A limb-fitting centre lends hands to below-elbow amputees, for months at a time, while they wait for their own or try out manual work. It needs a left, adult, five-finger prosthetic hand, worked by the wearer's shoulder harness. Pulling the cable closes the hand; letting go must open it. Loan hands get dropped, knocked sideways, soaked in sweat and rinsed under the tap, and then go to the next wearer. Worn parts must be renewable at the centre's bench with hand tools, and the hand must come off while its socket stays on the arm. Nobody will charge batteries.

It is a middle-priced product: dearer than a plain hook, far below a powered hand. The centre and its partners take 100 a year. The maker is a small orthopaedic workshop with machining, sheet work, laminating, thermoforming and sewing; outside firms offer casting, moulding, printing, springs, gears and coatings.

| Need | Target or limit |
|---|---|
| Harness (given) | 50 mm of travel, up to 250 N; its receiver takes a 3/16 inch ball |
| Forearm socket (given) | laminated round a ring 48.5 mm across and 11.5 mm high; must not turn on it |
| Closing the empty hand | within 50 mm and 50 N |
| Opening, palm down | against 5 N of cable drag |
| Carrying | 2 kg hung from the hooked fingers |
| Pull along one straight finger | 37 N |
| Push on an open finger's pad | 10 N, after which it returns |
| Push on the palm, 100 mm above the ring's underside | 100 N |
| Round things held | 10 to 50 mm; a 66 mm drinks can is wanted |
| Length with ring, and span, open | 230 and 190 mm |
| Palm thickness above the wrist | 25 mm |
| Mass | 300 g |

The designer's answer:

## What the harness leaves to spend

The wearer has 50 mm of cable. Five digits must share it, and each has to fold far enough to hold a 10 mm bar. Force is less scarce, but a hand that needs much more than 40 N merely to close will tire its wearer. At the other extreme, 250 N must break nothing. Sideways knocks and changes of wearer matter as much as strength.

## Choices that set the layout

| Question | Options | Decision |
|---|---|---|
| Joints | One elastic body with thin hinges; pinned links with return springs; stiff links on elastic webs | Webs. In one body, a torn hinge scraps the hand, and a material soft enough to bend must also house the drive. Pins take side knocks rigidly, and need fifteen springs besides. |
| Sharing the pull | Rigid yoke; balance beam with sheaves | Beam. A fist takes 16.4 mm of cord at the index but 12.7 mm at the ring finger, so a yoke stops with the index 3.7 mm short. |
| Place of the drive | Forearm; palm | Palm. A forearm drive takes socket length and sends several cords across the wrist. From the palm, only one crosses. |

The middle finger's base hinge stands 127 mm above the collar's underside. With an 80 mm finger the hand is 207 mm long. The thumb leans 67° from the middle finger, which brings the span to 171 mm. The knuckles follow an arc of 65 mm radius with straight ends, so the outer fingers close toward the middle of the palm.

## Fifteen hinges that open themselves

Each hinge has a round nose of 1.6 mm radius in an open socket. It takes the tendon's thrust, and its coned ends centre the link. A TPU web on each side ties the links together. The webs are moulded bowed 55° backward, so they still press the hinge open when it is straight. A flat web would give nothing there, and a bow of 40° too little: I estimate that it opens the hand against 6 N when new, but only 4 N once the webs have taken a set, and 5 N are needed. With 55° the 4 N become 4 × 55 / 40 = 5.5 N. The price is a closing pull of 46 N instead of 38 N, before the sheaves take their share.

A 2 mm web with a 10 mm blade has a skin strain of 2 × 0.96 / 20 = 10% when open, and 2 × 2.53 / 20 = 25% at 90°. The 2.6 mm thumb web reaches 31%.

The tendons cross each notch in front of the axis, over rounds of 3 mm radius. Their levers are 2.1 to 3.5 mm when straight and 4.5 to 6.5 mm when the notch is shut. The mouths stand higher at the bases of index, middle finger and thumb, for leverage.

The thumb's tendon carries the whole pull and each finger's carries half. A pair of webs has the stiffness 2Ewt³/12L, with E = 40 MPa. At 46 N of pull, after estimated friction in the hinges but not in the sheaves:

| Hinge, at its angle in the fist | Webs resist, N mm | Tendon gives, N mm |
|---|---|---|
| Index and middle finger, base, 79° | 71 | 119 |
| Little finger, base, 62° | 62 | 90 |
| Fingers, middle, up to 90° | 60 | 81 |
| Fingers, end, up to 70° | 58 | 69 |
| Thumb, base, 90° | 216 | 282 |
| Thumb, middle, 47° | 146 | 160 |
| Thumb, end, 25° | 115 | 116 |

The thumb's end hinge is therefore the last to fold, after the fingers have passed under it.

## A differential 14 mm deep

The palm is 19.5 mm thick. Walls of 2 mm behind and 3.5 mm in front leave a 14 mm room. The pull cord runs round the beam's middle sheave, then round an idler, and becomes the thumb's tendon. Each end sheave draws one cord that closes two fingers.

In a fist the four fingers take 58.7 mm of cord between them. Half of that, 29.3 mm, plus the thumb's 13.2 mm makes about 43 mm of pull. Fully folded fingers would move the beam 17.3 mm; its slot allows 20 mm.

At 250 N the middle sheave loads the beam with 500 N. Each 1.2 mm plate then carries 125 N at 17 mm from the middle. Counting only the 10 mm strip less its 4.1 mm hole, that is 2,125 × 5 / 93 = 114 MPa, which stainless sheet takes: 304 yields at about 205 MPa. The idler's pin presses on its two nylon bosses with at most 500 / (7.4 × 4) = 17 MPa on average.

A keeper pin beside each of the beam's sheaves leaves a gap of 0.3 mm, too narrow for the 1 mm cord. A slack tendon therefore stays in its groove.

## A wrist that comes off on the arm

The collar stays in the socket, keyed by two slots in its rim. One M10 bolt enters through a window in the palm. Above the seated head there are 19.3 mm of room, and the bolt's shank is 18.6 mm, so it just passes. No spanner fits there, so the bolt has a hexagon socket. A 7.7 mm peg clocks the hand.

Nylon creeps under a bolt. A steel sleeve, faced 0.05 mm shorter than the 8.1 mm neck, stops the head once the nylon is squeezed.

## Pieces, and what each process asks

| Piece | Material | Process and its demands |
|---|---|---|
| Palm, palm back, 15 links | PA12 | Powder printing: no tooling for 17 shapes at 100 a year. Tendon channels are 2.5 mm wide, so powder can be blown out. |
| 30 webs, five sizes | TPU, 95 Shore A | Injection moulding: 3,000 a year from small tools, with one constant section per web but for its barbs |
| 7 pads | NBR, 1 mm | Cut from self-adhesive sheet; the fingertips' are then shaped |
| Collar | Aluminium 6061-T6 | Turned and milled; a 9 mm deep recess saves mass |
| Bolt, sleeve, 3 keeper pins | Stainless 303 | Turned; the bolt's sockets are broached |
| 2 beam plates | Stainless 304 | Laser-cut, then drilled and reamed in a jig |
| 4 sheaves | Phosphor bronze | Turned and reamed |

Bought parts are four 4 × 12 dowel pins, seven tapping screws, ten drilled beads, the 3/16 inch ball and three 1 mm UHMWPE cords. The cord holds about 600 N at a knot, against 250 N. There is no wiring.

Two prints never match exactly. Of the back's seven posts, one locates and one clocks in a slot; the other five have 0.8 mm of room.

## Building it, and renewing it

1. Put the idler and the assembled beam into the open palm.
2. Push the webs into each digit's links from the side, add its pad, and snap the digit onto the palm.
3. Thread the cords and knot them behind their beads.
4. Fit the back and its screws, then the palm pads over the screw heads.
5. Add sleeve, ball, collar and bolt.

Middle and end webs are renewed from outside, without glue. Tendons are knotted anew at the fingertip. The back closes the seats of the base webs, so renewing those, or a whole cord, means peeling off the palm pads and removing seven screws.

## Check against the brief

- **Harness and socket:** fit met; the ball is 4.76 mm (3/16 inch), the collar 48.5 mm across and 11.5 mm high. Its two slots, 1.5 mm deep, key the socket against turning; the torque they hold is to be tested. The whole hand at 250 N is to be tested.
- **Closing:** calculated at about 43 mm, which is within the travel; the pull is probably missed. The 46 N leave out the sheaves. With a friction of 0.1 on the greased pins, the middle sheave takes 0.1 × 2 × 2 / 4.5 = 9% and the idler about 8%, so the thumb needs 46 / (0.91 × 0.92) = 55 N, and 50 N are allowed. Before any hand goes out on loan, the webs at the thumb's middle and end must be thinned from 2.6 to 2.4 mm: they then resist (2.4 / 2.6)³ = 0.79 times as much, and 55 × 0.79 = 43 N. The model still has 2.6 mm. Friction, and the order in which the thumb then folds, are to be tested. By the sums for the hinges alone, the base hinges of the ring and little fingers stay straight up to 32 N and then swing over at once. Whether a wearer can steer that is to be tested too.
- **Opening against 5 N:** to be tested. I estimate 6 × 55 / 40 = 8 N when new, and 5.5 N once the webs have taken a set, if they then lose a third of their push. That leaves little to spare, so no hand goes out on loan until webs that have set have opened one against 5 N.
- **2 kg:** to be tested; 60 to 65 N of pull expected. The grip lasts only as long as the pull.
- **37 N along a finger:** to be tested. The end webs, 18 mm² together, stretch 37 / 18 / 40 × 10 = 0.5 mm. That is close to the 0.6 mm by which a socket is drawn out to snap over its nose.
- **10 N on an open pad:** to be tested; the knuckle should bend back about 5° and return. A harder push makes it give way softly.
- **100 N on the palm:** to be tested. The bolt's head should stay down on its sleeve: about the palm's edge, 7 mm behind the bolt's axis, 100 × 88.5 / 7 = 1,260 N tries to lift the neck, against some 3.2 kN of preload at 8 N m. The nylon under the head, the palm's walls and the collar's 2.5 mm web are unproven.
- **Round things:** no sum shows a hold on any size yet. The digits' angles round 10, 25 and 50 mm have to be worked out, and the grips then tested. Toward 50 mm the grip depends on how the object lies. The 66 mm can is missed. Question to the centre: is it worth longer fingers and a longer thumb, with more mass and a new layout of the grip, or can the loan hand do without it?
- **Length and span:** met, 207 and 171 mm against 230 and 190 mm.
- **Palm thickness:** met, 20 mm with its pads, of 25 mm allowed.
- **Mass:** estimated at 250 g; to be weighed.
- **Cost:** not costed; prints, web tools and turned parts must be priced to show whether it is middle-priced.
- **Drops and side knocks:** not shown; drop and side-impact tests are due before release.
- **Sweat, rinsing, next wearer:** open. Five holes drain the palm, but sweat can corrode the bare aluminium collar where it touches the stainless bolt and sleeve. It must be anodised, which isn't in the model yet. How nylon and cords are cleaned between wearers has to be settled.

The thumb's pad cannot face a fingertip's, so there is no fine pinch. Flat things are held between the finger pads and the palm, or under the thumb. The centre has yet to say whether wearers trying out manual work can do without a fine pinch. The webs' creep and fatigue life are the largest unknowns, and stay open: webs must first be flexed as often as a loan of months asks, and their blades redrawn longer if they tear, and slightly thicker to keep their push.

design.py (build123d, millimetres) builds the pieces and their assembly, and ends with product, the parts list, where each made piece names the folder of its shop programs. Its other words: bodies: what moves as one, the first standing still; joins: how the copies of a body hold; joints: a tree, each at 0 in the pose drawn; stops: copies that meet at the end of a range; couples: gears, screws, belts and cables; springs: their two ends; cables: drawn only; order: each copy with the way it comes from, and how far; show: about six seconds of the product at work; stands: false if it is held, hung or bolted down; mounted: what a wall, door or bench holds; part_of: the larger machine; yearly: how many are made in a year; spec: the ratings, loads, sizes and flows of such a product; drives: what moves each axis; tools: tool points with their payload. Part 1 of 2:

FILE: design.py
"""Left prosthetic hand: five tendon-closed digits on fifteen flexure hinges, bolted to a wrist collar."""
import math
from dataclasses import dataclass
from functools import cache

from build123d import *

# x runs toward the thumb, y from the back to the palm, z from the collar's underside along the bolt.

# Thickness. Heights named _H count from the plane of the hinges toward the palm side
BACK_Y, BACK_R = -13, 2
PALM_T = 19.5
AXIS_DEPTH = 8  # from the back to the plane of the hinges
PALM_Y, AXIS_Y = BACK_Y + PALM_T, BACK_Y + AXIS_DEPTH
PALM_H = PALM_Y - AXIS_Y
RIDGE_R, CREST_R, FLAT_CREST_R, TIP_R = 1, 5, 2, 1.4  # rounds on the palm side of the links

FLANK_ROOT = (1.5, 1.45)  # (along, height) of the point from which each flank of a notch rises
LAND, KNUCKLE_LAND = 1, 0.5  # width of a back groove's bottom
GROOVE_DEPTH, GROOVE_BULGE, GROOVE_LIP = 2, 0.2, 0.4
LIP_H, LIP_GAP = AXIS_DEPTH - GROOVE_DEPTH, 0.04  # two lips form that bottom, so far behind the axis, and meet when the hinge is straight
THUMB_GROOVE_END = 33.5  # the groove at the thumb's base ends in a step, at this z
# A round nose with coned ends takes the tendon's thrust, so that the two webs beside it only bend, and centres the next link
NOSE_R, NOSE_BEVEL, NOSE_PLAY, NOSE_SNAP = 1.6, 1.3, 0.15, 0.6
# A web is a blade with a head at each end. It is made bowed backward, and so presses its hinge open
BLADE_L, BLADE_BOW, BLADE_ROOT_R = 10, 55, 0.5
BLADE_H = -BLADE_L / 10  # here a blade keeps its length while its hinge turns
KEY_L, KEY_FRONT, KEY_BACK, KEY_R = 2.5, 1.2, 1.6, 0.3  # a head's unequal shoulders let it in only the right way round
SADDLE_R = 4  # the round over which a blade bends
BARB, BARB_L, BARB_RAMP = 0.6, 1.5, 1  # behind each head, at its inner end: it springs into a recess at the bottom of the keyway

# Tendons
CORD_D, CORD_HOLE_D = 1, 1.2
CORD_FRICTION, NOSE_FRICTION = 0.1, 0.2  # UHMWPE on nylon, and nylon on waxed nylon
CHANNEL_D, MOUTH_BEVEL, MOUTH_RUN_OUT = 2.5, 0.4, 1.5
ROOF_R, FLARE_ANGLE = 3, 50  # a tendon turns only over rounds of this radius
BEND_R = ROOF_R + CHANNEL_D / 2
MOUTH = 3.7  # from a hinge up the flank to its mouths
KNUCKLE_MOUTH, THUMB_MOUTH = 4.8, 5.7  # at the bases of index, middle finger and thumb they stand higher, for leverage
PAD_HOLE_W, PAD_HOLE_L = 3.7, 4.6
BEAD_D, SEAT_D, SEAT_BORE, SEAT_L = 3.5, 3.6, 1.5, 3.5  # a tendon has a bead and a knot in the fingertip, and again in the palm as a stop
KNOT_WAY_D, KNOT_WAY_L = 4.2, 6

# Fingertips
NAIL_INSET, NAIL_R = 0.7, 0.5
NAIL_T, TIP_DROP, TIP_LEAD = 0.7, 2, 1  # the back falls by the drop, from the lead behind the nail's root
TIP_SLOPE, TIP_END_H, TIP_HOLE_H = 66, 1, 2.8
PAD_T, PAD_SINK = 1, 0.5
PAD_INSET, PAD_CORNER_R, PAD_END_H = 0.8, 1.2, 4.8

# The knuckle line: an arc with a straight run at each end. The forks between the fingers run down to it, so that the links pass each other
KNUCKLE_CENTRE, KNUCKLE_R, KNUCKLE_FROM, KNUCKLE_TO = (15.5, 62.5), 65, -36, 7.5
KNUCKLE_GROOVE = (4.5, 6.5)
KNUCKLE_NOTCH, KNUCKLE_SLOPES = 9.2, (55, 35)

# Wrist
COLLAR_D, COLLAR_T, COLLAR_EDGE = 48.5, 11.5, 0.5
SLOT_W, SLOT_R = 3.2, 1  # they key the forearm socket, which is laminated round the collar's rim
SLOT_DEPTH = 1.5
NECK_D, NECK_TOP, NECK_FOOT_R, NECK_FLAT_R = 49, 19.6, 1, 2
NECK_RIM_R, NECK_BLEND_R = 1.7, 4
BOLT_D, BOLT_PITCH, HEAD_AF, HEAD_T, HEAD_BEVEL = 10, 1.5, 16, 6.4, 30  # head and thread as ISO 4017 M10
HEAD_TURN = 15
BOLT_L = 25  # over all: a stock bolt with a shank of 25 would neither pass the window nor end inside the collar
BOLT_THREAD_L, BOLT_TIP = 14, 1
BOLT_KEY, BOLT_SOCKET_L, BOLT_PILOT_D = 5, 5, 5.1  # a hexagon socket at each end of a through hole: no spanner fits the window
SHANK_L, HEAD_CORNERS_D = BOLT_L - HEAD_T, HEAD_AF / math.cos(math.radians(30))
SLEEVE_D, SLEEVE_BORE, NECK_SQUEEZE = 13, 10.2, 0.05  # the sleeve is faced shorter than its neck by the squeeze
SLEEVE_BOSS_D = 16.5  # the palm's wall round the sleeve stands through the parting, into a cradle in the back
NECK_L = NECK_TOP - COLLAR_T
SLEEVE_L = NECK_L - NECK_SQUEEZE
PEG_X, PEG_Y, PEG_HOLE_D, PEG_L = -15, 8, 8, 4  # clocks the hand on the collar
RECESS_D, HUB_D, RECESS_DEPTH, RECESS_R = 43.5, 16, 9, 1  # a ring-shaped recess lightens the collar
PRINT_PLAY, LEAD_IN, SMALL_EDGE = 0.3, 0.5, 0.3

# The drive lies in the hollow palm. The pull cord runs round the collector's middle sheave and an idler, and goes on as the
# thumb's tendon. The collector is a balance beam; each of its end sheaves draws one cord that closes two fingers
CORD_Y = -4  # the plane of the sheaves
SHEAVE_D, SHEAVE_T, SHEAVE_ROOT_D, SHEAVE_GROOVE_R, SHEAVE_EDGE, SHEAVE_PLAY = 11, 4, 8, 1, 0.2, 0.1
PITCH_R = (SHEAVE_ROOT_D + CORD_D) / 2
PIN_D, PIN_L, PIN_BORE, PIN_END_D, PIN_PRESS = 4, 12, 4.1, 3, 0.03  # the sheaves' pins as ISO 2338
COLLECTOR_ARM, COLLECTOR_W, COLLECTOR_T = 17, 10, 1.2
KEEPER_AT, KEEPER_TURN, LOBE_W, LOBE_R = 7.8, 45, 6, 1  # a pin beside each sheave keeps a slack cord in its groove
COLLECTOR_GAP = SHEAVE_T + 2 * SHEAVE_PLAY
COLLECTOR_AT, GUIDE_LEAN, STROKE = (-1.5, 86.7), 11, 20  # (x, z) with the hand open
REST_TILT = 6  # the beam stands low under the little finger, so that its stop bead and knot stay off the sheave
END_DROP = COLLECTOR_ARM * math.sin(math.radians(REST_TILT))
RAIL_W, IDLER_BELOW = 9, 29.2
STOP_L, STOP_T = 9, 3  # the pin at each end of the beam runs between two ribs, a stroke apart: it rocks most at half stroke, and not at all at the ends
END_SWING = STROKE / 2 * math.cos(math.radians(GUIDE_LEAN))
ROCK = [REST_TILT + math.degrees(math.asin((way * END_SWING - END_DROP) / COLLECTOR_ARM)) for way in (-1, 1)]
PULL = 50
PULL_X, NIPPLE_D, NIPPLE_Z, NIPPLE_WAY_D = -17.5, 4.76, 3, 9  # the ball mates with a harness cable's 3/16 inch receiver

# Palm: edges as (x, z)
OUTER_EDGE = [(-30, NECK_TOP), (-30.4, 25), (-32.7, 30), (-36, 34.2), (-39.9, 42), (-42.5, 54), (-44.3, 70), (-44.7, 84), (-44, 94), (-43, 101), (-42.4, 112)]
INDEX_EDGE = [(42, 132), (42.3, 124), (42.6, 117), (42.2, 106), (42.1, 98), (42.9, 93.7), (45, 91.6), (48, 90)]
HEEL_EDGE = [(44.6, 38), (40.3, 34), (34.3, 28), (31.7, 24), (30.8, NECK_TOP)]
HEEL_X = (-30.5, 32)
INDEX_R, HEEL_R, HEEL_BLEND_R = 1.3, 4.3, 1.5
NECK_BLEND_END = math.sqrt((NECK_D / 2 - NECK_RIM_R) ** 2 - (PALM_Y + NECK_BLEND_R) ** 2) - SMALL_EDGE
HEEL_BLEND_END = BACK_Y + 0.9  # it stops at the round of the neck's flat
OUTER_R, CORNER_R = 8, 4  # rounds on the palm side

# Window: arched on the back, gabled on the palm side
WINDOW_W, WINDOW_SILL, WINDOW_SPRING, WINDOW_CROWN, WINDOW_BEVEL = 21.5, 25.3, 39.5, 45, 1.4
CEILING, GABLE_EAVES, GABLE_TOP, GABLE_FOOT_Y = 45.3, 46.3, 51.7, -5.5
ARCH_T, SPANDREL, WINDOW_R = 3.4, 5, 2.5

# The crease round the thumb, as (z, x of one shoulder, of the bottom, of the other shoulder, depth)
THUMB_CREASE = [(48, -9.5, -0.5, 4.5, 2), (58.5, -4.3, 2, 8, 2), (72, 4.3, 9, 15.3, 1.9), (85, 15.3, 19.5, 26, 1.7),
                (97.5, 29.5, 33.3, 38.5, 1.5), (103, 37, 40.5, 45.5, 1.4)]
# The crease across the palm, as (x, z of one shoulder, of the bottom, of the other shoulder, depth, fall of the surface)
CROSS_CREASE = [(7.5, 100.6, 101, 101.4, 0.2, 0), (0, 94.8, 96.3, 97.7, 0.8, 0), (-7.5, 88.8, 91, 93, 1.3, 0), (-15, 82.3, 85.2, 87.9, 1.6, 0),
                (-22.5, 75.6, 79, 82.3, 1.8, 0), (-30, 69.2, 73, 77, 1.9, 0), (-37.5, 64.5, 68.7, 73, 2.3, 0.1), (-45, 63, 67.7, 72.5, 8, 4)]
CREASE_BULGE, SHOULDER_Y = 1 / 6, PALM_Y + 0.1

# The room inside the palm, closed by the palm's back
ROOM_FLOOR, ROOM_R, BACK_WALL, FRONT_WALL = 27, 2, 2, 3.5
ROOM = [(12.5, ROOM_FLOOR), (27, ROOM_FLOOR), (30, 65), (35, 114), (22, 115.5), (10, 115.5), (-7.5, 111), (-38, 91), (-38, 56), (-35, 41),
        (-27, ROOM_FLOOR), (-12.5, ROOM_FLOOR), (-12.5, 47.7), (0, 54), (12.5, 47.7)]
ROOM_BACK_Y, ROOM_FRONT_Y = BACK_Y + BACK_WALL, PALM_Y - FRONT_WALL
KNUCKLE_DIVE, KNUCKLE_RUN, KNUCKLE_EXIT = 20, 7.5, 11.5  # a channel's slope into the palm, and how far from its hinge it turns and seats its bead
# Five holes open from the window into the room, as (place, heading). They drain it; the tendons stay inside the palm
DRAINS = [*(((x, GABLE_FOOT_Y + z - CEILING, z), (x / 20, -0.3, 1)) for x, z in ((6.5, 47.5), (2.5, 49), (-2.2, 49), (-6.2, 47.7))), ((8.8, -6.5, 42.7), (2, 0, 1))]
DRAIN_L = 7
# Seven screws hold the back on, from under the palm's pads
SCREWS = [(19.5, 112.5), (1.5, 111.5), (-17, 102.5), (-32.5, 88), (-26.5, 43), (20, 37), (26, 69)]
SCREW_D, SCREW_L, SCREW_HEAD_D, SCREW_HEAD_T, SCREW_TIP_D, SCREW_TIP_L, SCREW_CROWN_D, SCREW_CROWN_T = 2.9, 9.5, 5.5, 2.4, 0.6, 2.3, 3.6, 1
SCREW_Y, SCREW_HOLE_D, SCREW_PILOT_D = PALM_Y - 3.2, 3.6, 2.3  # clearance as ISO 273 coarse
POST_D, POST_TOP_Y, BOSS_D, BOSS_Y = 6.5, SCREW_Y - 2.4, 10, SCREW_Y - 3.7  # the back's posts stand in the palm's bosses
# One post locates the back in a close socket, and the farthest from it clocks it in a slot; the others have room for the scatter of two prints
LOCATING_POST, CLOCKING_POST, BACK_PLAY = SCREWS[6], SCREWS[3], 0.8

# The palm's two pads, as (x, z) of their corners with the middle of each curved side between them
PALM_PAD = [(-14.5, 25.5), (-14.5, 37), (-14.5, 49.5), (-10.3, 52), (-6, 54.5), (9, 80), (32, 102), (32.7, 108.5), (33.4, 115), (7.5, 117.1), (-17, 107.2),
            (-26.3, 100.4), (-35.3, 93.9), (-35.8, 85), (-35.8, 75.3), (-12.5, 90.7), (9.5, 104), (10.3, 103), (11.2, 101.8), (-11, 84.5), (-35.2, 64.5),
            (-31.3, 44.5), (-22, 25.5), (-18, 25.5)]
THUMB_BALL_PAD = [(14.5, 25.5), (20, 25.5), (25.3, 25.5), (28.4, 58), (31.4, 89.5), (17.5, 73.5), (7.2, 54), (10.8, 51.8), (14.5, 49.5), (14.5, 37)]


@dataclass(frozen=True)
class Web:
    name: str
    width: float
    t: float


@dataclass(frozen=True)
class Hinge:
    """The pairs are (toward the wrist, toward the tip). The two slopes leave the notch open by at least the hinge's travel."""
    at: float  # along the digit
    travel: float
    groove: tuple  # widths on the back
    notch: tuple  # widths on the palm side
    slopes: tuple  # of the notch's flanks, at their root
    web: Web
    nose: float  # its width, between the two webs
    mouth: float = MOUTH
    offset: float = 0  # of the nose, along the hinge
    skew: float = 0
    aside: float = 0  # of the link's mouth from the nose, so that a slanting channel passes midway between the keyways
    land: float = LAND
    curved: bool = False  # lies on the knuckle arc


@dataclass(frozen=True)
class Digit:
    root: tuple  # (x, z) at which the digit's axis crosses the base hinge
    lean: float
    length: float
    hinges: tuple
    heights: tuple  # of the three ridges
    outline: tuple  # rows of (along, left, right)
    nail: float  # its length
    pad_hole: float  # from the tip
    flat: bool = False  # the first two ridges have a flat top
    stop_at: float = KNUCKLE_EXIT  # from the base hinge to the seat of its stop bead


def knuckle(angle, run=0):
    """(x, z) on the knuckle line: so far round the arc, then straight on."""
    s, c = math.sin(math.radians(angle)), math.cos(math.radians(angle))
    return KNUCKLE_CENTRE[0] + KNUCKLE_R * s + run * c, KNUCKLE_CENTRE[1] + KNUCKLE_R * c - run * s


def knuckle_hinge(notch, nose, mouth=MOUTH, **more):
    return Hinge(0, 90, KNUCKLE_GROOVE, (KNUCKLE_NOTCH, notch), KNUCKLE_SLOPES, KNUCKLE_WEB, nose, mouth, land=KNUCKLE_LAND, **more)


# Webs and levers set the order of closing. The thumb swings round with the fingers, but stays straight until they have passed it;
# then its tip folds onto the middle finger. Each pair of webs fills the width of its digit beside the nose
KNUCKLE_WEB = Web("Knuckle web", 5.7, 2)
THUMB_BASE_WEB = Web("Thumb base web", 16, 2)
THUMB_WEB = Web("Thumb web", 7, 2.6)
WIDE_WEB = Web("Wide finger web", 5.2, 1.9)
NARROW_WEB = Web("Narrow finger web", 4.3, 2.1)
WEB_MODULUS = 40  # MPa, of TPU at 95 Shore A
# The angles at which the digits of the empty hand come to rest on the palm and on each other
FIST = {"index": (79, 86, 70), "middle": (79, 86, 58), "ring": (42, 90, 70), "little": (62, 90, 70), "thumb": (90, 47, 25)}
PARTING_Y = AXIS_Y + BLADE_H - THUMB_BASE_WEB.t / 2  # the palm's back closes the seats of the base webs

DIGITS = {
    "index": Digit(
        root=knuckle(KNUCKLE_TO, 8.5), lean=8.5, length=70, heights=(8.9, 9.6, 8.8), nail=12.5, pad_hole=6.7,
        hinges=(knuckle_hinge(12.8, 5.8, KNUCKLE_MOUTH, skew=-1),
                Hinge(26, 90, (8, 4.5), (13.2, 12.5), (45, 45), WIDE_WEB, 5.8),
                Hinge(49, 74, (5, 5), (10.5, 10.5), (55, 51), NARROW_WEB, 4.8)),
        outline=((-3, -12.8, 10.5), (1, -10.6, 9.8), (5, -9.2, 9), (11, -8.6, 8.3), (21, -8.6, 8.7), (31, -8.3, 8.6), (41, -7.8, 8), (51, -7.3, 7.4), (60, -6.4, 6.8), (66, -5.2, 5.6), (69, -2.9, 3.1))),
    "middle": Digit(
        root=knuckle(-5.7), lean=0, length=80, heights=(9.1, 10.2, 9.6), nail=16.5, pad_hole=6.7,
        hinges=(knuckle_hinge(13, 6.2, KNUCKLE_MOUTH, skew=-5.7, offset=0.6, curved=True),
                Hinge(26.5, 90, (7, 6), (13.5, 13.5), (45, 45), WIDE_WEB, 6.2),
                Hinge(54.5, 74, (5.5, 5), (14.5, 13), (56, 50), NARROW_WEB, 6.6)),
        outline=((-5, -12.3, 13.5), (1, -10.6, 11), (6, -9.4, 9.4), (14, -8.7, 8.4), (25, -9, 8.6), (36, -9.2, 9.1), (48, -8.7, 8.4), (60, -8.1, 8), (70, -7, 7), (76, -5.8, 5.8), (79, -3.3, 3.3))),
    "ring": Digit(
        root=knuckle(-26), lean=-6, length=74, heights=(8.7, 10, 9.2), nail=13.5, pad_hole=7,
        hinges=(knuckle_hinge(12.3, 6.2, skew=-20, offset=1.7, aside=-0.8, curved=True),
                Hinge(25, 90, (7, 6), (12.3, 13), (45, 45), WIDE_WEB, 6.2),
                Hinge(51.5, 74, (6, 5.5), (13.5, 11), (53, 53), NARROW_WEB, 5.6)),
        outline=((-8, -11.8, 17), (-2, -10.5, 13), (3, -9.6, 10.2), (7, -9, 8.5), (14, -8.5, 8.2), (25, -8.9, 9.1), (36, -8.8, 8.6), (48, -8.1, 7.8), (60, -7.2, 7.2), (67, -6.3, 6.5), (71, -5, 5.2), (73, -3.2, 3.4))),
    "little": Digit(
        root=knuckle(KNUCKLE_FROM, -12), lean=-9.5, length=63, heights=(8, 9.1, 8), nail=12, pad_hole=6, stop_at=10.5,
        hinges=(knuckle_hinge(11.3, 6.2, skew=-26.5, offset=1.9, aside=-1.2),
                Hinge(21.5, 90, (9, 5), (10.5, 11.8), (45, 45), WIDE_WEB, 4.6, offset=-0.4),
                Hinge(44.5, 74, (6, 5.5), (11.2, 9), (52, 54), NARROW_WEB, 4.5, offset=0.4)),
        outline=((-9, -12.4, 17), (-2, -10.8, 13), (4, -9.3, 9.7), (9, -8.5, 7.7), (15, -8.1, 7.3), (23, -8.1, 8), (33, -7.8, 7.9), (43, -7.1, 7.4), (52, -6.1, 7.1), (58, -5.2, 5.9), (61.5, -3.4, 3.8))),
    "thumb": Digit(
        root=(42, 65), lean=67, length=89, heights=(9, 8.7, 9.6), nail=17.5, pad_hole=8.7, flat=True,
        hinges=(Hinge(0, 90, (4, 4.5), (12, 11.3), (48, 42), THUMB_BASE_WEB, 12, THUMB_MOUTH, offset=1.5, skew=27.5),
                Hinge(31, 53, (8.5, 8.5), (7, 9.3), (62, 56), THUMB_WEB, 7),
                Hinge(59, 80, (5.5, 4.5), (11.5, 16), (54, 46), THUMB_WEB, 4.8, offset=-0.4)),
        outline=((40, -10.7, 10.3), (50, -10.2, 9.9), (60, -9.9, 9.5), (70, -9.8, 8.6), (78, -9.1, 7.3), (84, -7.2, 5.8), (87.5, -4.2, 3.4))),
}
# The ball of the thumb, as (across, along) the thumb: its upper and its lower edge
THUMB_UPPER = ((-28, 9.5), (-23.8, 12.6), (-19.3, 16.2), (-16.2, 20), (-13.7, 25.5), (-11.4, 31.5))
THUMB_LOWER = ((11.3, 31), (14.3, 20), (17.4, 14), (21, 8), (23.8, 0), (25.8, -8), (28.5, -17))
THUMB_BEVEL_AT, THUMB_BEVEL_TURNS = -8, {-1: 23, 1: 4}  # the middle groove's upper edge is bevelled from here, along both flanks
THUMB_BEVEL_SLOPE = 25
LINKS, AXES = ("proximal", "medial", "distal"), ("base", "middle", "end")
FAR, OVERRUN, OVERRUN_ANGLE = 80, 6, 20  # how far a cut runs past the work
UP, DOWN = (Align.CENTER, Align.CENTER, Align.MIN), (Align.CENTER, Align.CENTER, Align.MAX)


def digit_place(digit):
    return Location((digit.root[0], AXIS_Y, digit.root[1]), (0, digit.lean, 0))


def link_place(digit, k):
    """A link's own frame: on the hinge that carries it, z along the digit."""
    return digit_place(digit) * Pos(Z=digit.hinges[k].at)


def hinge_place(digit, k):
    """x along the hinge, z square to it toward the tip."""
    return link_place(digit, k) * Rot(Y=digit.hinges[k].skew)


def nose_place(digit, k):
    return hinge_place(digit, k) * Pos(X=digit.hinges[k].offset)


def web_place(digit, k, way):
    """One of a hinge's two webs, on that side of the nose; z points to the nose."""
    hinge = digit.hinges[k]
    return nose_place(digit, k) * Pos(way * (hinge.nose + hinge.web.width) / 2, BLADE_H) * Rot(Y=-90 * way)


def plan(y):
    """Sketch plane for (x, z); an extrusion from it runs toward the back."""
    return Plane.XZ.offset(-y)


def side(place=Location()):
    """Sketch plane for (along, height) in that frame."""
    return Plane(place * Plane((0, 0, 0), x_dir=(0, 0, 1), z_dir=(-1, 0, 0)).location)


def neighbours(part):
    """The faces that meet in each edge."""
    faces = {}
    for face in part.faces():
        for edge in face.edges():
            faces.setdefault(edge, []).append(face)
    return faces


def corners(part, test):
    """The sharp edges for which test(point, face, normal, face, normal) holds; the second face looks more to the palm side."""
    found = []
    for edge, faces in neighbours(part).items():
        point = edge @ 0.5
        pair = sorted(((face, face.normal_at(point)) for face in faces), key=lambda p: p[1].Y)
        if len(pair) == 2 and pair[0][1].get_angle(pair[1][1]) > 3 and test(point, *pair[0], *pair[1]):
            found.append(edge)
    return found


def is_wall(face):
    return face.geom_type == GeomType.EXTRUSION


def back_rim(part):
    return corners(part, lambda p, f, n, g, m: is_wall(g) and n.Y < -0.5)


def palm_rim(part):
    return corners(part, lambda p, f, n, g, m: is_wall(f) and abs(n.Y) < 0.01 and m.Y > 0.1)


def crests(part):
    return corners(part, lambda p, f, n, g, m: n.Y > 0.3)


def flank_circle(hinge, height, way):
    """(centre, radius) of a bulging flank: it leaves its root at the hinge's slope and reaches the height at the notch's width."""
    chord = Vector(hinge.notch[way > 0], height) - Vector(FLANK_ROOT)
    turn = math.radians(hinge.slopes[way > 0])
    radius = chord.length / (2 * math.sin(turn - math.atan2(chord.Y, chord.X)))
    return Vector(FLANK_ROOT) + Vector(math.sin(turn), -math.cos(turn)) * radius, radius


def over(centre, radius, start, end, way=1):
    """Three points of a circle's upper half."""
    return [(way * u, centre.Y + math.sqrt(radius**2 - (u - centre.X) ** 2)) for u in (start, (start + end) / 2, end)]


def notch(hinge, height, way):
    """Section of all that a flank takes from a link."""
    centre, radius = flank_circle(hinge, height, way)
    arc = over(centre, radius, LIP_GAP / 2, min(hinge.notch[way > 0] + OVERRUN, centre.X), way)
    with BuildSketch(mode=Mode.PRIVATE) as section:
        with BuildLine():
            ThreePointArc(*arc)
            Polyline(arc[2], (arc[2][0], FAR), (-way * FAR / 2, FAR), (-way * FAR / 2, -PALM_T), (arc[0][0], -PALM_T), arc[0])
        make_face()
    return section.face()


def groove(hinge, way):
    """Section of one half of the groove on the back."""
    width = hinge.groove[way > 0]
    root, lip, edge = (way * hinge.land / 2, -LIP_H), (way * (width - GROOVE_LIP / 2), GROOVE_LIP - AXIS_DEPTH), (way * (width + GROOVE_LIP / 2), -AXIS_DEPTH - GROOVE_LIP)
    with BuildSketch(mode=Mode.PRIVATE) as section:
        with BuildLine():
            SagittaArc(root, lip, -way * GROOVE_BULGE)
            Polyline(lip, edge, (edge[0], -PALM_T), (-way * NOSE_R, -PALM_T), (-way * NOSE_R, -LIP_H), root)
        make_face()
    return section.face()


def along_hinge(section, hinge, place):
    """The section drawn along a hinge: straight, or round the knuckle arc."""
    with BuildPart(mode=Mode.PRIVATE) as cut:
        if hinge.curved:
            centre = place * Pos(Z=-KNUCKLE_R)
            revolve(side(centre * Rot(Y=-OVERRUN_ANGLE) * Pos(Z=KNUCKLE_R)) * section, Axis(centre.position, (0, 1, 0)), 2 * OVERRUN_ANGLE)
        else:
            extrude(side(place * Pos(X=-FAR)) * section, amount=2 * FAR, dir=Plane(place).x_dir)
    return cut.part


def thumb_bevel(hinge, place, way):
    """The groove's flank, tilted about a line that runs beside the thumb's upper edge."""
    width = hinge.groove[way > 0]
    line = Axis((THUMB_BEVEL_AT, -LIP_H, 0), (width * math.tan(math.radians(THUMB_BEVEL_TURNS[way])), way * (LIP_H - AXIS_DEPTH), width))
    return place * along_hinge(groove(hinge, way), hinge, Location()).rotate(line, -THUMB_BEVEL_SLOPE)


def web_seat(web, way, key_back):
    """Section of a web's slot: a lip behind the blade, the keyway for its head, and a saddle in front."""
    front, back, root = BLADE_H + web.t / 2, BLADE_H - web.t / 2, BLADE_L / 2
    points = [(-NOSE_R, back), (root, back), (root, back - key_back), (root + KEY_L, back - key_back), (root + KEY_L, front + KEY_FRONT),
              (root, front + KEY_FRONT), (root, front), (-LIP_GAP, front), (-LIP_GAP, front + root), (-NOSE_R, front + root)]
    with BuildSketch(mode=Mode.PRIVATE) as section:
        Polygon(*[(way * u, h) for u, h in points][::way], align=None)
        for radius, numbers in ((BLADE_ROOT_R, (1, 6)), (KEY_R, (2, 3, 4, 5)), (SADDLE_R, (7,))):
            fillet([section.vertices().sort_by_distance((way * points[i][0], points[i][1], 0))[0] for i in numbers], radius)
    return section.face()


def web_seats(hinge, place, way, open_sides=True):
    """The slots of a hinge's two webs, each with the recess for its barb. In a link they run right out to its sides, where the webs are pushed in."""
    with BuildPart(mode=Mode.PRIVATE) as seats:
        for out in (-1, 1):
            start, outward = side(place * Pos(X=hinge.offset + out * hinge.nose / 2)), Plane(place).x_dir * out
            extrude(start * web_seat(hinge.web, way, KEY_BACK), amount=FAR / 2 if open_sides else hinge.web.width + NOSE_PLAY, dir=outward)
            extrude(start * web_seat(hinge.web, way, KEY_BACK + BARB), amount=BARB_L + PRINT_PLAY, dir=outward)
    return seats.part


def nose(hinge, place, play=0):
    """A roller on the hinge's axis; its cones locate the next link sideways. With play, it is that link's socket."""
    with BuildPart(mode=Mode.PRIVATE) as roller:
        Cylinder(NOSE_R + play, hinge.nose, rotation=(0, 90, 0))
        chamfer(roller.edges().filter_by(GeomType.CIRCLE), NOSE_BEVEL)
    return place * Pos(X=hinge.offset) * roller.part


def digit_outline(digit, k):
    """The digit's outline in the frame of link k."""
    left = [(x, s) for s, x, _ in digit.outline]
    right = [(x, s) for s, _, x in digit.outline[::-1]]
    if digit.flat:
        left, right = [*THUMB_UPPER, *left], [*right, *THUMB_LOWER]
    points = [(x, s - digit.hinges[k].at) for x, s in (*left, (0, digit.length), *right)]
    with BuildSketch(mode=Mode.PRIVATE) as outline:
        with BuildLine():
            Spline(*points)
            Line(points[-1], points[0])
        make_face()
    return outline.face()


def mouth(hinge, height, place, way):
    """Where a channel opens in a flank: a plane on the flank, looking into the notch."""
    centre, radius = flank_circle(hinge, height, way)
    turn = math.acos((hinge.mouth**2 + centre.length**2 - radius**2) / (2 * hinge.mouth * centre.length))
    point = centre.normalized().rotate(Axis.Z, math.degrees(turn)) * hinge.mouth
    return Plane(place * Plane((hinge.offset + hinge.aside * (way > 0), point.Y, way * point.X), x_dir=(1, 0, 0), z_dir=(0, point.Y - centre.Y, way * (point.X - centre.X))).location)


def link_ends(digit, k):
    """(hinge, place, way) of a link's hinges, in its frame."""
    near = digit.hinges[k]
    return [(near, Rot(Y=near.skew), 1), *((far, Pos(Z=far.at - near.at), -1) for far in digit.hinges[k + 1 : k + 2])]


def link_mouths(digit, k):
    return [mouth(hinge, digit.heights[k], place, way) for hinge, place, way in link_ends(digit, k)]


def link_run(digit, k):
    """Both ends of the straight run of a link's channel. From there it turns up into each mouth, and a bent tendon lies on the round of its roof."""
    ends = [m.offset(-BEND_R * math.tan(math.asin(m.z_dir.Y) / 2) - MOUTH_BEVEL / 2).origin for m in link_mouths(digit, k)]
    return ends if k < 2 else [ends[0], Vector(ends[0].X, TIP_HOLE_H, tip_length(digit) + MOUTH_RUN_OUT)]


def channel(*points):
    with BuildPart(mode=Mode.PRIVATE) as bore:
        with BuildLine() as path:
            FilletPolyline(*points, radius=BEND_R)
        with BuildSketch(Plane(points[0], z_dir=points[1] - points[0])):
            Circle(CHANNEL_D / 2)
        sweep(path=path.wire())
    return bore.part


def link_channel(digit, k):
    mouths = link_mouths(digit, k)
    first, *last = (m.offset(MOUTH_RUN_OUT).origin for m in mouths)
    with BuildPart(mode=Mode.PRIVATE) as bore:
        add(channel(first, *link_run(digit, k), *last))
        with Locations(*(m.offset(-2 * MOUTH_BEVEL) for m in mouths)):
            Cone(CHANNEL_D / 2 - MOUTH_BEVEL, CHANNEL_D / 2 + 2 * MOUTH_BEVEL, 3 * MOUTH_BEVEL, align=UP)
    return bore.part


def phalanx(digit, k):
    """A proximal or medial link: a ridge with a socket at one end and a nose at the other."""
    ends, height = link_ends(digit, k), digit.heights[k]
    top, length = height if digit.flat else PALM_H, ends[1][1].position.Z
    with BuildPart() as link:
        with BuildSketch(plan(top)):
            add(digit_outline(digit, k))
            with Locations((0, length + 1)):
                Rectangle(FAR, FAR if k == 0 else length + 2, align=(Align.CENTER, Align.MAX), mode=Mode.INTERSECT)
        extrude(amount=top + AXIS_DEPTH)
        fillet(back_rim(link.part), BACK_R)
        for hinge, place, way in ends:
            add(along_hinge(notch(hinge, height, way), hinge, place), mode=Mode.SUBTRACT)
        fillet(crests(link.part), FLAT_CREST_R if digit.flat else CREST_R)
        fillet(palm_rim(link.part), RIDGE_R)
        add(link_channel(digit, k), mode=Mode.SUBTRACT)
        for hinge, place, way in ends:
            add(along_hinge(groove(hinge, way), hinge, place), mode=Mode.SUBTRACT)
            if digit.flat and hinge is digit.hinges[1]:
                add(thumb_bevel(hinge, place, way), mode=Mode.SUBTRACT)
            add(web_seats(hinge, place, way), mode=Mode.SUBTRACT)
        add(nose(*ends[0][:2], NOSE_PLAY), mode=Mode.SUBTRACT)
        add(nose(*ends[1][:2]))
    return link.part


def tip_back(length, nail_l, lift):
    """Section of all that lies behind a fingertip's back, which curves down under the nail."""
    start, end = (length - nail_l - TIP_LEAD, -AXIS_DEPTH - lift), (length + 1, TIP_DROP - AXIS_DEPTH - lift)
    with BuildSketch(side(), mode=Mode.PRIVATE) as section:
        with BuildLine():
            Line((-FAR, start[1]), start)
            TangentArc(start, end, tangent=(1, 0))
            Polyline(end, (end[0], -PALM_T), (-FAR, -PALM_T), (-FAR, start[1]))
        make_face()
    return section.sketch


def nail(digit, outline, length):
    """Stands proud of a fingertip's back, a little inside its outline."""
    edge = outline.edges().sort_by(SortBy.LENGTH)[-1]
    steps = [i / 100 for i in range(101) if (edge @ (i / 100)).Y > 0]
    inward = math.copysign(NAIL_INSET, -(edge @ steps[0]).X)
    rim = [edge @ t + (edge % t).cross(Vector(0, 0, 1)) * inward for t in steps]
    with BuildPart(mode=Mode.PRIVATE) as plate:
        with BuildSketch(plan(TIP_DROP - AXIS_DEPTH + BACK_R - NAIL_T)):
            with BuildLine():
                Spline(*rim)
                Line(rim[-1], rim[0])
            make_face()
            with Locations((0, length - digit.nail)):
                Rectangle(FAR, FAR, align=(Align.CENTER, Align.MIN), mode=Mode.INTERSECT)
        extrude(amount=AXIS_DEPTH)
        extrude(tip_back(length, digit.nail, NAIL_T), amount=FAR, both=True, mode=Mode.SUBTRACT)
        fillet(plate.faces().sort_by(Axis.Y)[0].edges(), NAIL_R)
    return plate.part


def tip_length(digit):
    return digit.length - digit.hinges[2].at


def bead_at(digit):
    """The middle of the bead's seat, just inside the wall of the pocket, in the distal link's frame."""
    start, end = link_run(digit, 2)
    return start + (end - start) * ((tip_length(digit) - digit.pad_hole - PAD_HOLE_L / 2 + SMALL_EDGE - start.Z) / (end.Z - start.Z))


def tip_circle(digit):
    """(centre, radius, start) of a fingertip's round: it starts tangent to the notch's flank and falls to the tip."""
    flank_centre, flank_r = flank_circle(digit.hinges[2], digit.heights[2], 1)
    end, inward = Vector(tip_length(digit), TIP_END_H), Vector(0, -1).rotate(Axis.Z, -TIP_SLOPE)
    radius = (flank_r**2 - (end - flank_centre).length ** 2) / (2 * (flank_r + inward.dot(end - flank_centre)))
    centre = end + inward * radius
    return centre, radius, centre + (centre - flank_centre).normalized() * radius


def tip_front(digit):
    """Section of all that lies in front of a fingertip."""
    centre, radius, start = tip_circle(digit)
    flank = over(*flank_circle(digit.hinges[2], digit.heights[2], 1), LIP_GAP / 2, start.X)
    crest = over(centre, radius, start.X, tip_length(digit) + SMALL_EDGE)
    with BuildSketch(side(), mode=Mode.PRIVATE) as section:
        with BuildLine():
            ThreePointArc(*flank)
            ThreePointArc(*crest)
            Polyline(crest[2], (crest[2][0], FAR), (-FAR / 2, FAR), (-FAR / 2, -PALM_T), (flank[0][0], -PALM_T), flank[0])
        make_face()
    return section.sketch


def outline_at(digit, along):
    """(left, right) of a digit's outline."""
    a, b = next(rows for rows in zip(digit.outline, digit.outline[1:]) if rows[1][0] >= along)
    return [a[i] + (b[i] - a[i]) * (along - a[0]) / (b[0] - a[0]) for i in (1, 2)]


def pad_plan(digit):
    """A fingertip's pad about the centre of its round: (angle, left, right) of both its ends, and the angle of its hole."""
    centre, radius, start = tip_circle(digit)
    ends = []
    for along in (start.X + SMALL_EDGE, centre.X + math.sqrt(radius**2 - (PAD_END_H - centre.Y) ** 2)):
        left, right = outline_at(digit, digit.hinges[2].at + along)
        ends.append((math.degrees(math.asin((along - centre.X) / radius)), left + PAD_INSET, right - PAD_INSET))
    return ends, math.degrees(math.asin((tip_length(digit) - digit.pad_hole - centre.X) / radius))


def pad_place(digit, angle=0):
    """In the distal link's frame: on the axis of the fingertip's round, with y toward that angle."""
    centre = tip_circle(digit)[0]
    return Pos(0, centre.Y, centre.X) * Rot(X=angle)


def pad_blank(digit):
    """A tapered strip that lies round the fingertip, with its origin on the axis of the round."""
    radius, ((first, *wide), (last, *narrow)) = tip_circle(digit)[1] - PAD_SINK, pad_plan(digit)[0]
    with BuildPart(mode=Mode.PRIVATE) as strip:
        with BuildSketch(Plane(Rot(X=first))):
            with Locations((0, radius)):
                Rectangle(FAR / 2, PAD_T, align=(Align.CENTER, Align.MIN))
        revolve(axis=Axis.X, revolution_arc=last - first)
        with BuildSketch(Plane(Rot(X=(first + last) / 2 + 90))):
            half = (radius + PAD_T / 2) * math.sin(math.radians(last - first) / 2)
            sides = [[(x + (to - x) * t, half * (2 * t - 1)) for t in (-0.2, 1.2)] for x, to in zip(wide, narrow)]
            Polygon(*sides[1], *sides[0][::-1], align=None)
        extrude(amount=FAR, both=True, mode=Mode.INTERSECT)
        fillet(strip.edges().sort_by(SortBy.LENGTH)[:4], PAD_CORNER_R)
    return strip.part


def tip_pad(digit):
    with BuildPart() as pad:
        add(pad_blank(digit))
        with BuildSketch(Plane(Location((digit.hinges[2].offset, 0, 0), (pad_plan(digit)[1] - 90, 0, 0)))):
            SlotOverall(PAD_HOLE_L, PAD_HOLE_W, rotation=90)
        extrude(amount=FAR, mode=Mode.SUBTRACT)
    return pad.part


def fingertip(digit):
    """A distal link with its nail, the bed of its pad, and the pocket for the tendon's bead."""
    hinge, length, outline, bead = digit.hinges[2], tip_length(digit), digit_outline(digit, 2), bead_at(digit)
    with BuildPart() as tip:
        with BuildSketch(plan(PALM_H)):
            add(outline)
            with Locations((0, -1)):
                Rectangle(FAR, FAR, align=(Align.CENTER, Align.MIN), mode=Mode.INTERSECT)
        extrude(amount=PALM_T + 1)
        extrude(tip_back(length, digit.nail, 0), amount=FAR, both=True, mode=Mode.SUBTRACT)
        fillet(back_rim(tip.part), BACK_R)
        add(along_hinge(groove(hinge, 1), hinge, Location()), mode=Mode.SUBTRACT)
        extrude(tip_front(digit), amount=FAR, both=True, mode=Mode.SUBTRACT)
        fillet(palm_rim(tip.part), TIP_R)
        add(nail(digit, outline, length))
        add(link_channel(digit, 2), mode=Mode.SUBTRACT)
        # the channel narrows to a round seat, which the bead cannot pass
        with Locations(bead):
            Cylinder(CHANNEL_D / 2 + SMALL_EDGE, SEAT_L, align=DOWN)
            Cylinder(SEAT_BORE / 2, SEAT_L, align=DOWN, mode=Mode.SUBTRACT)
            Sphere(SEAT_D / 2, mode=Mode.SUBTRACT)
        with BuildSketch(plan(PALM_H)):
            with Locations((bead.X, length - digit.pad_hole)):
                SlotOverall(PAD_HOLE_L, PAD_HOLE_W, rotation=90)
        extrude(amount=PALM_H - bead.Y + PAD_HOLE_W / 2, mode=Mode.SUBTRACT)
        add(pad_place(digit) * pad_blank(digit), mode=Mode.SUBTRACT)
        add([web_seats(hinge, Location(), 1), nose(hinge, Location(), NOSE_PLAY)], mode=Mode.SUBTRACT)
    return tip.part


def along_knuckles(section):
    """The section drawn along the whole knuckle line."""
    centre = Pos(KNUCKLE_CENTRE[0], AXIS_Y, KNUCKLE_CENTRE[1])
    ends = [centre * Rot(Y=angle) * Pos(Z=KNUCKLE_R) for angle in (KNUCKLE_FROM, KNUCKLE_TO)]
    with BuildPart(mode=Mode.PRIVATE) as cut:
        revolve(side(ends[0]) * section, Axis(centre.position, (0, 1, 0)), KNUCKLE_TO - KNUCKLE_FROM)
        for place, way in zip(ends, (-1, 1)):
            extrude(side(place) * section, amount=FAR, dir=Plane(place).x_dir * way)
    return cut.part


def crease(sections):
    """A fold of the palm, lofted through (shoulder, bottom, shoulder) points; its two flanks bulge."""
    faces, out = [], Vector(0, 1, 0)
    for first, bottom, second in (map(Vector, points) for points in sections):
        with BuildLine(mode=Mode.PRIVATE) as rim:
            for shoulder in (first, second):
                ThreePointArc(bottom, (bottom + shoulder) / 2 + out * (shoulder.Y - bottom.Y) * CREASE_BULGE, shoulder)
            Polyline(first, first + out * OVERRUN, second + out * OVERRUN, second)
        faces.append(Face(Wire(rim.edges())))
    with BuildPart(mode=Mode.PRIVATE) as fold:
        loft(faces)
    return fold.part


def corner_fill(radius):
    """Section of what a round of that radius adds to, or takes from, a square corner at the origin."""
    with BuildSketch(mode=Mode.PRIVATE) as section:
        Rectangle(radius, radius, align=Align.MIN)
        with Locations((radius, radius)):
            Circle(radius, mode=Mode.SUBTRACT)
    return section.face()


def guide(travel=0, across=0):
    """A point in the plane of the sheaves: so far down the collector's guide, and so far across it toward the thumb."""
    return (Location((COLLECTOR_AT[0], CORD_Y, COLLECTOR_AT[1]), (0, GUIDE_LEAN, 0)) * Pos(across, 0, -travel)).position


def flat_at(point):
    """The frame of a sheave, pin or plate: z points to the back."""
    return Location(point, (90, 0, 0))


BEAM_PLACE = flat_at(guide()) * Rot(Z=REST_TILT)
END_SHEAVES = {way: (BEAM_PLACE * Pos(X=way * COLLECTOR_ARM)).position for way in (1, -1)}
IDLER = guide(IDLER_BELOW, 2 * PITCH_R)
# Each digit's channel aims at one side of its sheave, as that stands at half stroke
RIGHT_AIM, LEFT_AIM = (centre + guide(STROKE / 2) - guide() for centre in END_SHEAVES.values())
LEADS = {"index": (RIGHT_AIM, 1), "middle": (RIGHT_AIM, -1), "ring": (LEFT_AIM, 1), "little": (LEFT_AIM, -1), "thumb": (IDLER, 1)}


def tangent(point, centre, way):
    """Where a cord from the point meets a sheave."""
    reach = Vector(point.X - centre.X, 0, point.Z - centre.Z)
    return centre + reach.normalized().rotate(Axis.Y, way * math.degrees(math.acos(PITCH_R / reach.length))) * PITCH_R


def palm_channel(name):
    """Mouth, corner and bead seat of a tendon's way into the palm: square to its hinge, then straight for its sheave."""
    hinge, frame = DIGITS[name].hinges[0], Plane(nose_place(DIGITS[name], 0))
    start = mouth(hinge, PALM_H, Pos(X=-hinge.offset), -1).origin
    corner = frame.from_local_coords((0, start.Y - (KNUCKLE_RUN + start.Z) * math.tan(math.radians(KNUCKLE_DIVE)), -KNUCKLE_RUN))
    return frame.from_local_coords(start), corner, corner + (tangent(corner, *LEADS[name]) - corner).normalized() * (DIGITS[name].stop_at - KNUCKLE_RUN)


def stop_place(name):
    """On the seat of a tendon's stop bead, with z toward its sheave."""
    _, corner, end = palm_channel(name)
    return Plane(end, z_dir=end - corner).location


def bead_seat(name):
    """The stop bead lands here when its digit is straight, and the tendon then braces the digit against a push on its pad."""
    with BuildPart(mode=Mode.PRIVATE) as seat:
        Sphere(SEAT_D / 2)
        Cone(SEAT_D / 2, KNOT_WAY_D / 2, KNOT_WAY_L, align=UP)
    return stop_place(name) * seat.part


def flare(point, heading):
    """A bell mouth that opens from the point along the heading."""
    throat = CHANNEL_D / 2 - LIP_GAP
    with BuildPart(mode=Mode.PRIVATE) as bell:
        with BuildSketch(Plane.XZ):
            with BuildLine():
                rim = JernArc((throat, 0), (0, 1), ROOF_R, -FLARE_ANGLE)
                Polyline(rim @ 1, (0, (rim @ 1).Y), (0, 0), rim @ 0)
            make_face()
        revolve(axis=Axis.Z)
    return Plane(point, z_dir=heading) * bell.part


def neck_section():
    with BuildSketch(mode=Mode.PRIVATE) as section:
        Circle(NECK_D / 2)
        with Locations((0, BACK_Y)):
            Rectangle(FAR, FAR, align=(Align.CENTER, Align.MAX), mode=Mode.SUBTRACT)
        fillet(section.vertices().filter_by(lambda v: abs(v.Y - BACK_Y) < 0.01), NECK_FLAT_R)
    return section.face()


def window_rim(part, y):
    return corners(part, lambda p, *_: abs(p.Y - y) < 0.01 and abs(p.X) < WINDOW_W / 2 + 0.01 and NECK_TOP + 1 < p.Z < GABLE_TOP)


def neck():
    """A round foot with a flat on the back; it rises behind the bolt's head to the window's sill."""
    with BuildPart(mode=Mode.PRIVATE) as foot:
        with BuildSketch(Plane.XY.offset(COLLAR_T)):
            add(neck_section())
        extrude(amount=NECK_L)
        fillet(foot.edges().group_by(Axis.Z)[-1], NECK_RIM_R)
        fillet(foot.edges().group_by(Axis.Z)[0], NECK_FOOT_R)
        with BuildSketch(Plane.XY.offset(COLLAR_T + NECK_FOOT_R)):
            add(neck_section())
            with Locations((0, PALM_Y - HEEL_R)):
                Rectangle(FAR, FAR, align=(Align.CENTER, Align.MIN), mode=Mode.SUBTRACT)
        extrude(amount=WINDOW_SILL - COLLAR_T)
    return foot.part


def neck_blend():
    """From the neck's top into the palm, on each side of the window."""
    foot, top, half = PALM_Y + NECK_BLEND_R, NECK_TOP + NECK_BLEND_R, WINDOW_W / 2
    with BuildPart(mode=Mode.PRIVATE) as blend:
        with BuildSketch(Plane.XY.offset(top)):
            with Locations((half, PALM_Y)):
                Rectangle(NECK_BLEND_END - half, 2 * NECK_BLEND_R, align=(Align.MIN, Align.MAX))
            with Locations(Location((half, PALM_Y), -90)):
                add(corner_fill(WINDOW_R), mode=Mode.SUBTRACT)
        revolve(axis=Axis((0, foot, top), (1, 0, 0)), revolution_arc=90)
        split(bisect_by=Plane.XY.offset(NECK_TOP))
        mirror(about=Plane.YZ)
    return blend.part


def heel_blend():
    """From the neck's wall into the heel's underside, on each side."""
    with BuildPart(mode=Mode.PRIVATE) as blend:
        with Locations((0, BACK_Y, NECK_TOP)):
            Box(FAR, FAR, 2 * HEEL_R, align=(Align.CENTER, Align.MIN, Align.MIN))
        fillet(blend.edges().filter_by(Axis.X).group_by(Axis.Z)[0].sort_by(Axis.Y)[0], HEEL_R)
        Cylinder(NECK_D / 2, FAR, rotation=(0, 0, -90))
        sharp = blend.part
        fillet(corners(sharp, lambda p, *_: math.hypot(p.X, p.Y) < NECK_D / 2 + 0.01 and COLLAR_T < p.Z < NECK_TOP + 1.9 * HEEL_R), HEEL_BLEND_R)
        add(sharp, mode=Mode.SUBTRACT)
        with Locations((0, HEEL_BLEND_END, 0)):
            Box(FAR, PALM_Y - HEEL_R - HEEL_BLEND_END, FAR, align=(Align.CENTER, Align.MIN, Align.MIN), mode=Mode.INTERSECT)
    return blend.part


def window():
    """The opening through which the bolt goes in."""
    half = WINDOW_W / 2
    with BuildPart(mode=Mode.PRIVATE) as opening:
        # open down to the neck on the palm side, under a gable that slopes up to the palm
        with BuildSketch(plan(PALM_Y + FAR / 4)):
            Polygon((-half, NECK_TOP), (half, NECK_TOP), (half, GABLE_EAVES), (0, GABLE_TOP), (-half, GABLE_EAVES), align=None)
        extrude(amount=FAR / 4 + PALM_T - ARCH_T)
        with BuildSketch(Plane.YZ):
            Polygon((BACK_Y, CEILING), (GABLE_FOOT_Y, CEILING), (GABLE_FOOT_Y + PALM_T, CEILING + PALM_T), (BACK_Y, CEILING + PALM_T), align=None)
            with Locations((0, WINDOW_SILL)):
                Rectangle(FAR, FAR, align=Align.MAX)
        extrude(amount=FAR, both=True, mode=Mode.SUBTRACT)
        # arched on the back, with a slanting spandrel at each side
        with BuildSketch(Plane.XY.offset(WINDOW_SILL)):
            with Locations((-half, BACK_Y + ARCH_T), (half, BACK_Y + ARCH_T)):
                RegularPolygon(SPANDREL, 4)
        extrude(amount=CEILING - WINDOW_SILL, mode=Mode.SUBTRACT)
        with BuildSketch(plan(0)):
            with BuildLine():
                Polyline((-half, WINDOW_SPRING), (-half, WINDOW_SILL), (half, WINDOW_SILL), (half, WINDOW_SPRING))
                ThreePointArc((half, WINDOW_SPRING), (0, WINDOW_CROWN), (-half, WINDOW_SPRING))
            make_face()
        extrude(amount=PALM_T)
    return opening.part

def room():
    with BuildPart(mode=Mode.PRIVATE) as hollow:
        with BuildSketch(plan(ROOM_FRONT_Y)) as outline:
            Polygon(*ROOM, align=None)
            fillet(outline.vertices(), ROOM_R)
        extrude(amount=ROOM_FRONT_Y - ROOM_BACK_Y)
        # the idler is let into the wall over the window, which lies close round its rim and keeps a slack cord in the groove
        with Locations(flat_at((IDLER.X, ROOM_BACK_Y, IDLER.Z))):
            Cylinder(SHEAVE_D / 2 + PRINT_PLAY, CORD_Y + SHEAVE_T / 2 + PRINT_PLAY - ROOM_BACK_Y, align=DOWN)
    return hollow.part


def guide_outline(width, length):
    """An oblong along the guide pin's travel, in (x, z)."""
    with BuildSketch(mode=Mode.PRIVATE) as outline:
        with Locations((guide(STROKE / 2).X, guide(STROKE / 2).Z)):
            SlotOverall(length, width, rotation=90 - GUIDE_LEAN)
    return outline.face()


def stop_ribs():
    """(x, z) of the four ribs: each meets its pin both with the beam at rest and with it rocked as far as it goes."""
    rocked = {way: math.sqrt(COLLECTOR_ARM**2 - (END_SWING + way * END_DROP) ** 2) for way in (1, -1)}
    return [((end.X + guide(STROKE / 2).X + way * (COLLECTOR_ARM + rocked[way * up])) / 2, end.Z + way * END_DROP + up * (PIN_D + STOP_T) / 2)
            for end, up in ((guide(), 1), (guide(STROKE), -1)) for way in (1, -1)]


def rails(wall_y):
    """On the room's floor or ceiling: the rim of the guide's slot, on which the collector rides, the ribs that stop its ends, and the idler's boss."""
    height, inward = abs(wall_y - CORD_Y) - PRINT_PLAY, (0, CORD_Y - wall_y, 0)
    with BuildPart(mode=Mode.PRIVATE) as raised:
        with BuildSketch(plan(wall_y)):
            add(guide_outline(RAIL_W, STROKE + RAIL_W))
            with Locations(*stop_ribs()):
                RectangleRounded(STOP_L, STOP_T, LEAD_IN)
        extrude(amount=height - COLLECTOR_GAP / 2 - COLLECTOR_T, dir=inward)
        with BuildSketch(plan(wall_y)):
            with Locations((IDLER.X, IDLER.Z)):
                Circle(PITCH_R)
        extrude(amount=height - SHEAVE_T / 2, dir=inward)
    return raised.part


def pin_ways():
    """The slot for the guide pin, whose ends are the collector's stops, and the idler pin's bore."""
    with BuildPart(mode=Mode.PRIVATE) as ways:
        with BuildSketch(plan(CORD_Y)):
            add(guide_outline(PIN_D + PRINT_PLAY, STROKE + PIN_D))
            with Locations((IDLER.X, IDLER.Z)):
                Circle(PIN_BORE / 2)
        extrude(amount=(PIN_L + PRINT_PLAY) / 2, both=True)
    return ways.part


def pad_outline(points):
    """Corners at every other point, joined by arcs or lines through the points between."""
    with BuildSketch(mode=Mode.PRIVATE) as outline:
        with BuildLine():
            for start, middle, end in zip(points[::2], points[1::2], points[2::2] + points[:1]):
                if Edge.make_line(start, end).distance_to((*middle, 0)) < SMALL_EDGE:
                    Line(start, end)
                else:
                    ThreePointArc(start, middle, end)
        make_face()
        fillet(outline.vertices(), PAD_CORNER_R)
    return outline.face()


def palm_pad(points):
    with BuildPart() as pad:
        with BuildSketch():
            add(pad_outline(points))
        extrude(amount=PAD_T)
    return pad.part


PALM_PAD_PLACE = flat_at((0, PALM_Y - PAD_SINK + PAD_T, 0))


@cache
def palm_body():
    """The palm and its back, as one."""
    thumb_hinge, thumb_place, finger_hinge = DIGITS["thumb"].hinges[0], hinge_place(DIGITS["thumb"], 0), DIGITS["index"].hinges[0]
    with BuildPart() as palm:
        with BuildSketch(plan(PALM_Y)):
            with BuildLine():
                for edge in (OUTER_EDGE, INDEX_EDGE, HEEL_EDGE):
                    Spline(*edge)
                Polyline(OUTER_EDGE[-1], (OUTER_EDGE[0][0], INDEX_EDGE[0][1]), INDEX_EDGE[0])
                Line(INDEX_EDGE[-1], HEEL_EDGE[0])
                Line(HEEL_EDGE[-1], OUTER_EDGE[0])
            make_face()
        extrude(amount=PALM_T)
        fillet(ShapeList(back_rim(palm.part)).sort_by(Axis.X)[:2], BACK_R)
        fillet(ShapeList(back_rim(palm.part)).sort_by(Axis.X)[-1], INDEX_R)
        fillet(ShapeList(palm_rim(palm.part)).sort_by(Axis.X)[0], OUTER_R)
        # the palm's half of the knuckle hinge and of the thumb's
        add(along_knuckles(notch(finger_hinge, PALM_H, -1)), mode=Mode.SUBTRACT)
        add(along_hinge(notch(thumb_hinge, PALM_H, -1), thumb_hinge, thumb_place), mode=Mode.SUBTRACT)
        fillet(corners(palm.part, lambda p, f, n, g, m: n.Y > 0.3 and m.Y < 0.9 and p.X > 0), CORNER_R)
        fillet([edge for edge in palm_rim(palm.part) if edge.center().X > 0], RIDGE_R)
        add(along_knuckles(groove(finger_hinge, -1)), mode=Mode.SUBTRACT)
        add(along_hinge(groove(thumb_hinge, -1), thumb_hinge, thumb_place).split(Plane.XY.offset(THUMB_GROOVE_END)), mode=Mode.SUBTRACT)
        # the heel rolls under on the back, at both sides, and on the palm side beyond the neck's blend
        with BuildSketch(Plane.YZ):
            with Locations((BACK_Y, NECK_TOP)):
                add(corner_fill(HEEL_R))
        extrude(amount=FAR, both=True, mode=Mode.SUBTRACT)
        with BuildSketch(plan(0)):
            with Locations(Location((HEEL_X[0], NECK_TOP)), Location((HEEL_X[1], NECK_TOP), 90)):
                add(corner_fill(HEEL_R))
        extrude(amount=FAR, both=True, mode=Mode.SUBTRACT)
        with BuildSketch(Plane.YZ.offset(NECK_BLEND_END), Plane.YZ.offset(-NECK_BLEND_END - FAR)):
            with Locations(Location((PALM_Y, NECK_TOP), 90)):
                add(corner_fill(HEEL_R))
        extrude(amount=FAR, mode=Mode.SUBTRACT)
        # window, neck and creases
        add(window(), mode=Mode.SUBTRACT)
        fillet(window_rim(palm.part, PALM_Y), WINDOW_R)
        add([neck() - window(), neck_blend(), heel_blend()])
        chamfer(window_rim(palm.part, BACK_Y), WINDOW_BEVEL)
        add(crease([((a, SHOULDER_Y, z), (x, PALM_Y - depth, z), (b, SHOULDER_Y, z)) for z, a, x, b, depth in THUMB_CREASE]), mode=Mode.SUBTRACT)
        add(crease([((x, SHOULDER_Y - fall, a), (x, PALM_Y - depth, z), (x, SHOULDER_Y - fall, b)) for x, a, z, b, depth, fall in CROSS_CREASE]), mode=Mode.SUBTRACT)
        add([PALM_PAD_PLACE * palm_pad(points) for points in (PALM_PAD, THUMB_BALL_PAD)], mode=Mode.SUBTRACT)
        # inside: the room, its drains, and for each digit a channel, the seat of its stop bead, a nose and the seats of two webs
        add(room(), mode=Mode.SUBTRACT)
        for place, heading in DRAINS:
            with Locations(Plane(place, z_dir=heading).offset(-MOUTH_RUN_OUT)):
                Cylinder(CHANNEL_D / 2, DRAIN_L + MOUTH_RUN_OUT, align=UP, mode=Mode.SUBTRACT)
        for name, digit in DIGITS.items():
            start, corner, end = palm_channel(name)
            outward = (start - corner).normalized()
            add([channel(start + outward * MOUTH_RUN_OUT, corner, end), flare(start - outward * MOUTH_RUN_OUT, outward), bead_seat(name)], mode=Mode.SUBTRACT)
            add(web_seats(digit.hinges[0], hinge_place(digit, 0), -1, open_sides=False), mode=Mode.SUBTRACT)
            add(nose(digit.hinges[0], hinge_place(digit, 0)))
        # the pull cord's way through the neck, flared at both ends
        with Locations((PULL_X, CORD_Y, COLLAR_T)):
            Cylinder(CHANNEL_D / 2, ROOM_FLOOR, align=UP, mode=Mode.SUBTRACT)
        add([flare((PULL_X, CORD_Y, z - way * MOUTH_RUN_OUT), (0, 0, way)) for z, way in ((COLLAR_T, -1), (ROOM_FLOOR, 1))], mode=Mode.SUBTRACT)
        # room for the bolt's head to turn, and the peg
        with Locations((0, 0, NECK_TOP)):
            Cylinder(HEAD_CORNERS_D / 2 + PRINT_PLAY, HEAD_T, align=UP, mode=Mode.SUBTRACT)
        with Locations((PEG_X, PEG_Y, COLLAR_T)):
            Cylinder((PEG_HOLE_D - PRINT_PLAY) / 2, PEG_L, align=DOWN)
        chamfer(palm.edges().sort_by(Axis.Z)[0], LEAD_IN)
    return palm.part


def screw_places(y):
    return [flat_at((x, y, z)) for x, z in SCREWS]


def make_palm():
    with BuildPart() as palm:
        add(palm_body())
        split(bisect_by=plan(PARTING_Y), keep=Keep.BOTTOM)
        with Locations(Plane((0, 0, COLLAR_T), x_dir=(1, 0, 0), z_dir=(0, 0, -1))):
            Cylinder(SLEEVE_BOSS_D / 2, NECK_L, align=DOWN)
            CounterSinkHole((SLEEVE_D + PRINT_PLAY) / 2, (SLEEVE_D + PRINT_PLAY) / 2 + LEAD_IN, NECK_L, 90)
        add(rails(ROOM_FRONT_Y))
        add(pin_ways(), mode=Mode.SUBTRACT)
        with Locations(*screw_places(SCREW_Y)):
            Cylinder(BOSS_D / 2, SCREW_Y - BOSS_Y, align=UP)
            Cylinder(SCREW_HEAD_D / 2 + PRINT_PLAY, PALM_T, align=DOWN, mode=Mode.SUBTRACT)
            Cylinder(SCREW_HOLE_D / 2, PALM_T, align=UP, mode=Mode.SUBTRACT)
        with BuildSketch(plan(POST_TOP_Y)):
            with Locations(LOCATING_POST):
                Circle((POST_D + PRINT_PLAY) / 2)
            with Locations(CLOCKING_POST):
                SlotOverall(POST_D + BACK_PLAY, POST_D + PRINT_PLAY, rotation=Vector(1, 0).get_signed_angle(Vector(LOCATING_POST) - Vector(CLOCKING_POST), Vector(0, 0, 1)))
            with Locations(*(post for post in SCREWS if post not in (LOCATING_POST, CLOCKING_POST))):
                Circle((POST_D + BACK_PLAY) / 2)
        extrude(amount=PALM_T, mode=Mode.SUBTRACT)
    return palm.part


def make_palm_back():
    with BuildPart() as back:
        add(palm_body())
        split(bisect_by=plan(PARTING_Y), keep=Keep.TOP)
        with Locations((0, 0, COLLAR_T)):
            Cylinder((SLEEVE_BOSS_D + BACK_PLAY) / 2, NECK_L, align=UP, mode=Mode.SUBTRACT)
        add(rails(ROOM_BACK_Y))
        add(pin_ways(), mode=Mode.SUBTRACT)
        with Locations(*screw_places(POST_TOP_Y)):
            Cylinder(POST_D / 2, POST_TOP_Y - ROOM_BACK_Y, align=UP)
        chamfer(back.edges().group_by(Axis.Y)[-1], LEAD_IN)
        with Locations(*screw_places(POST_TOP_Y)):
            Cylinder(SCREW_PILOT_D / 2, SCREW_L, align=UP, mode=Mode.SUBTRACT)
    return back.part


def make_palm_pad():
    return palm_pad(PALM_PAD)


def make_thumb_ball_pad():
    return palm_pad(THUMB_BALL_PAD)
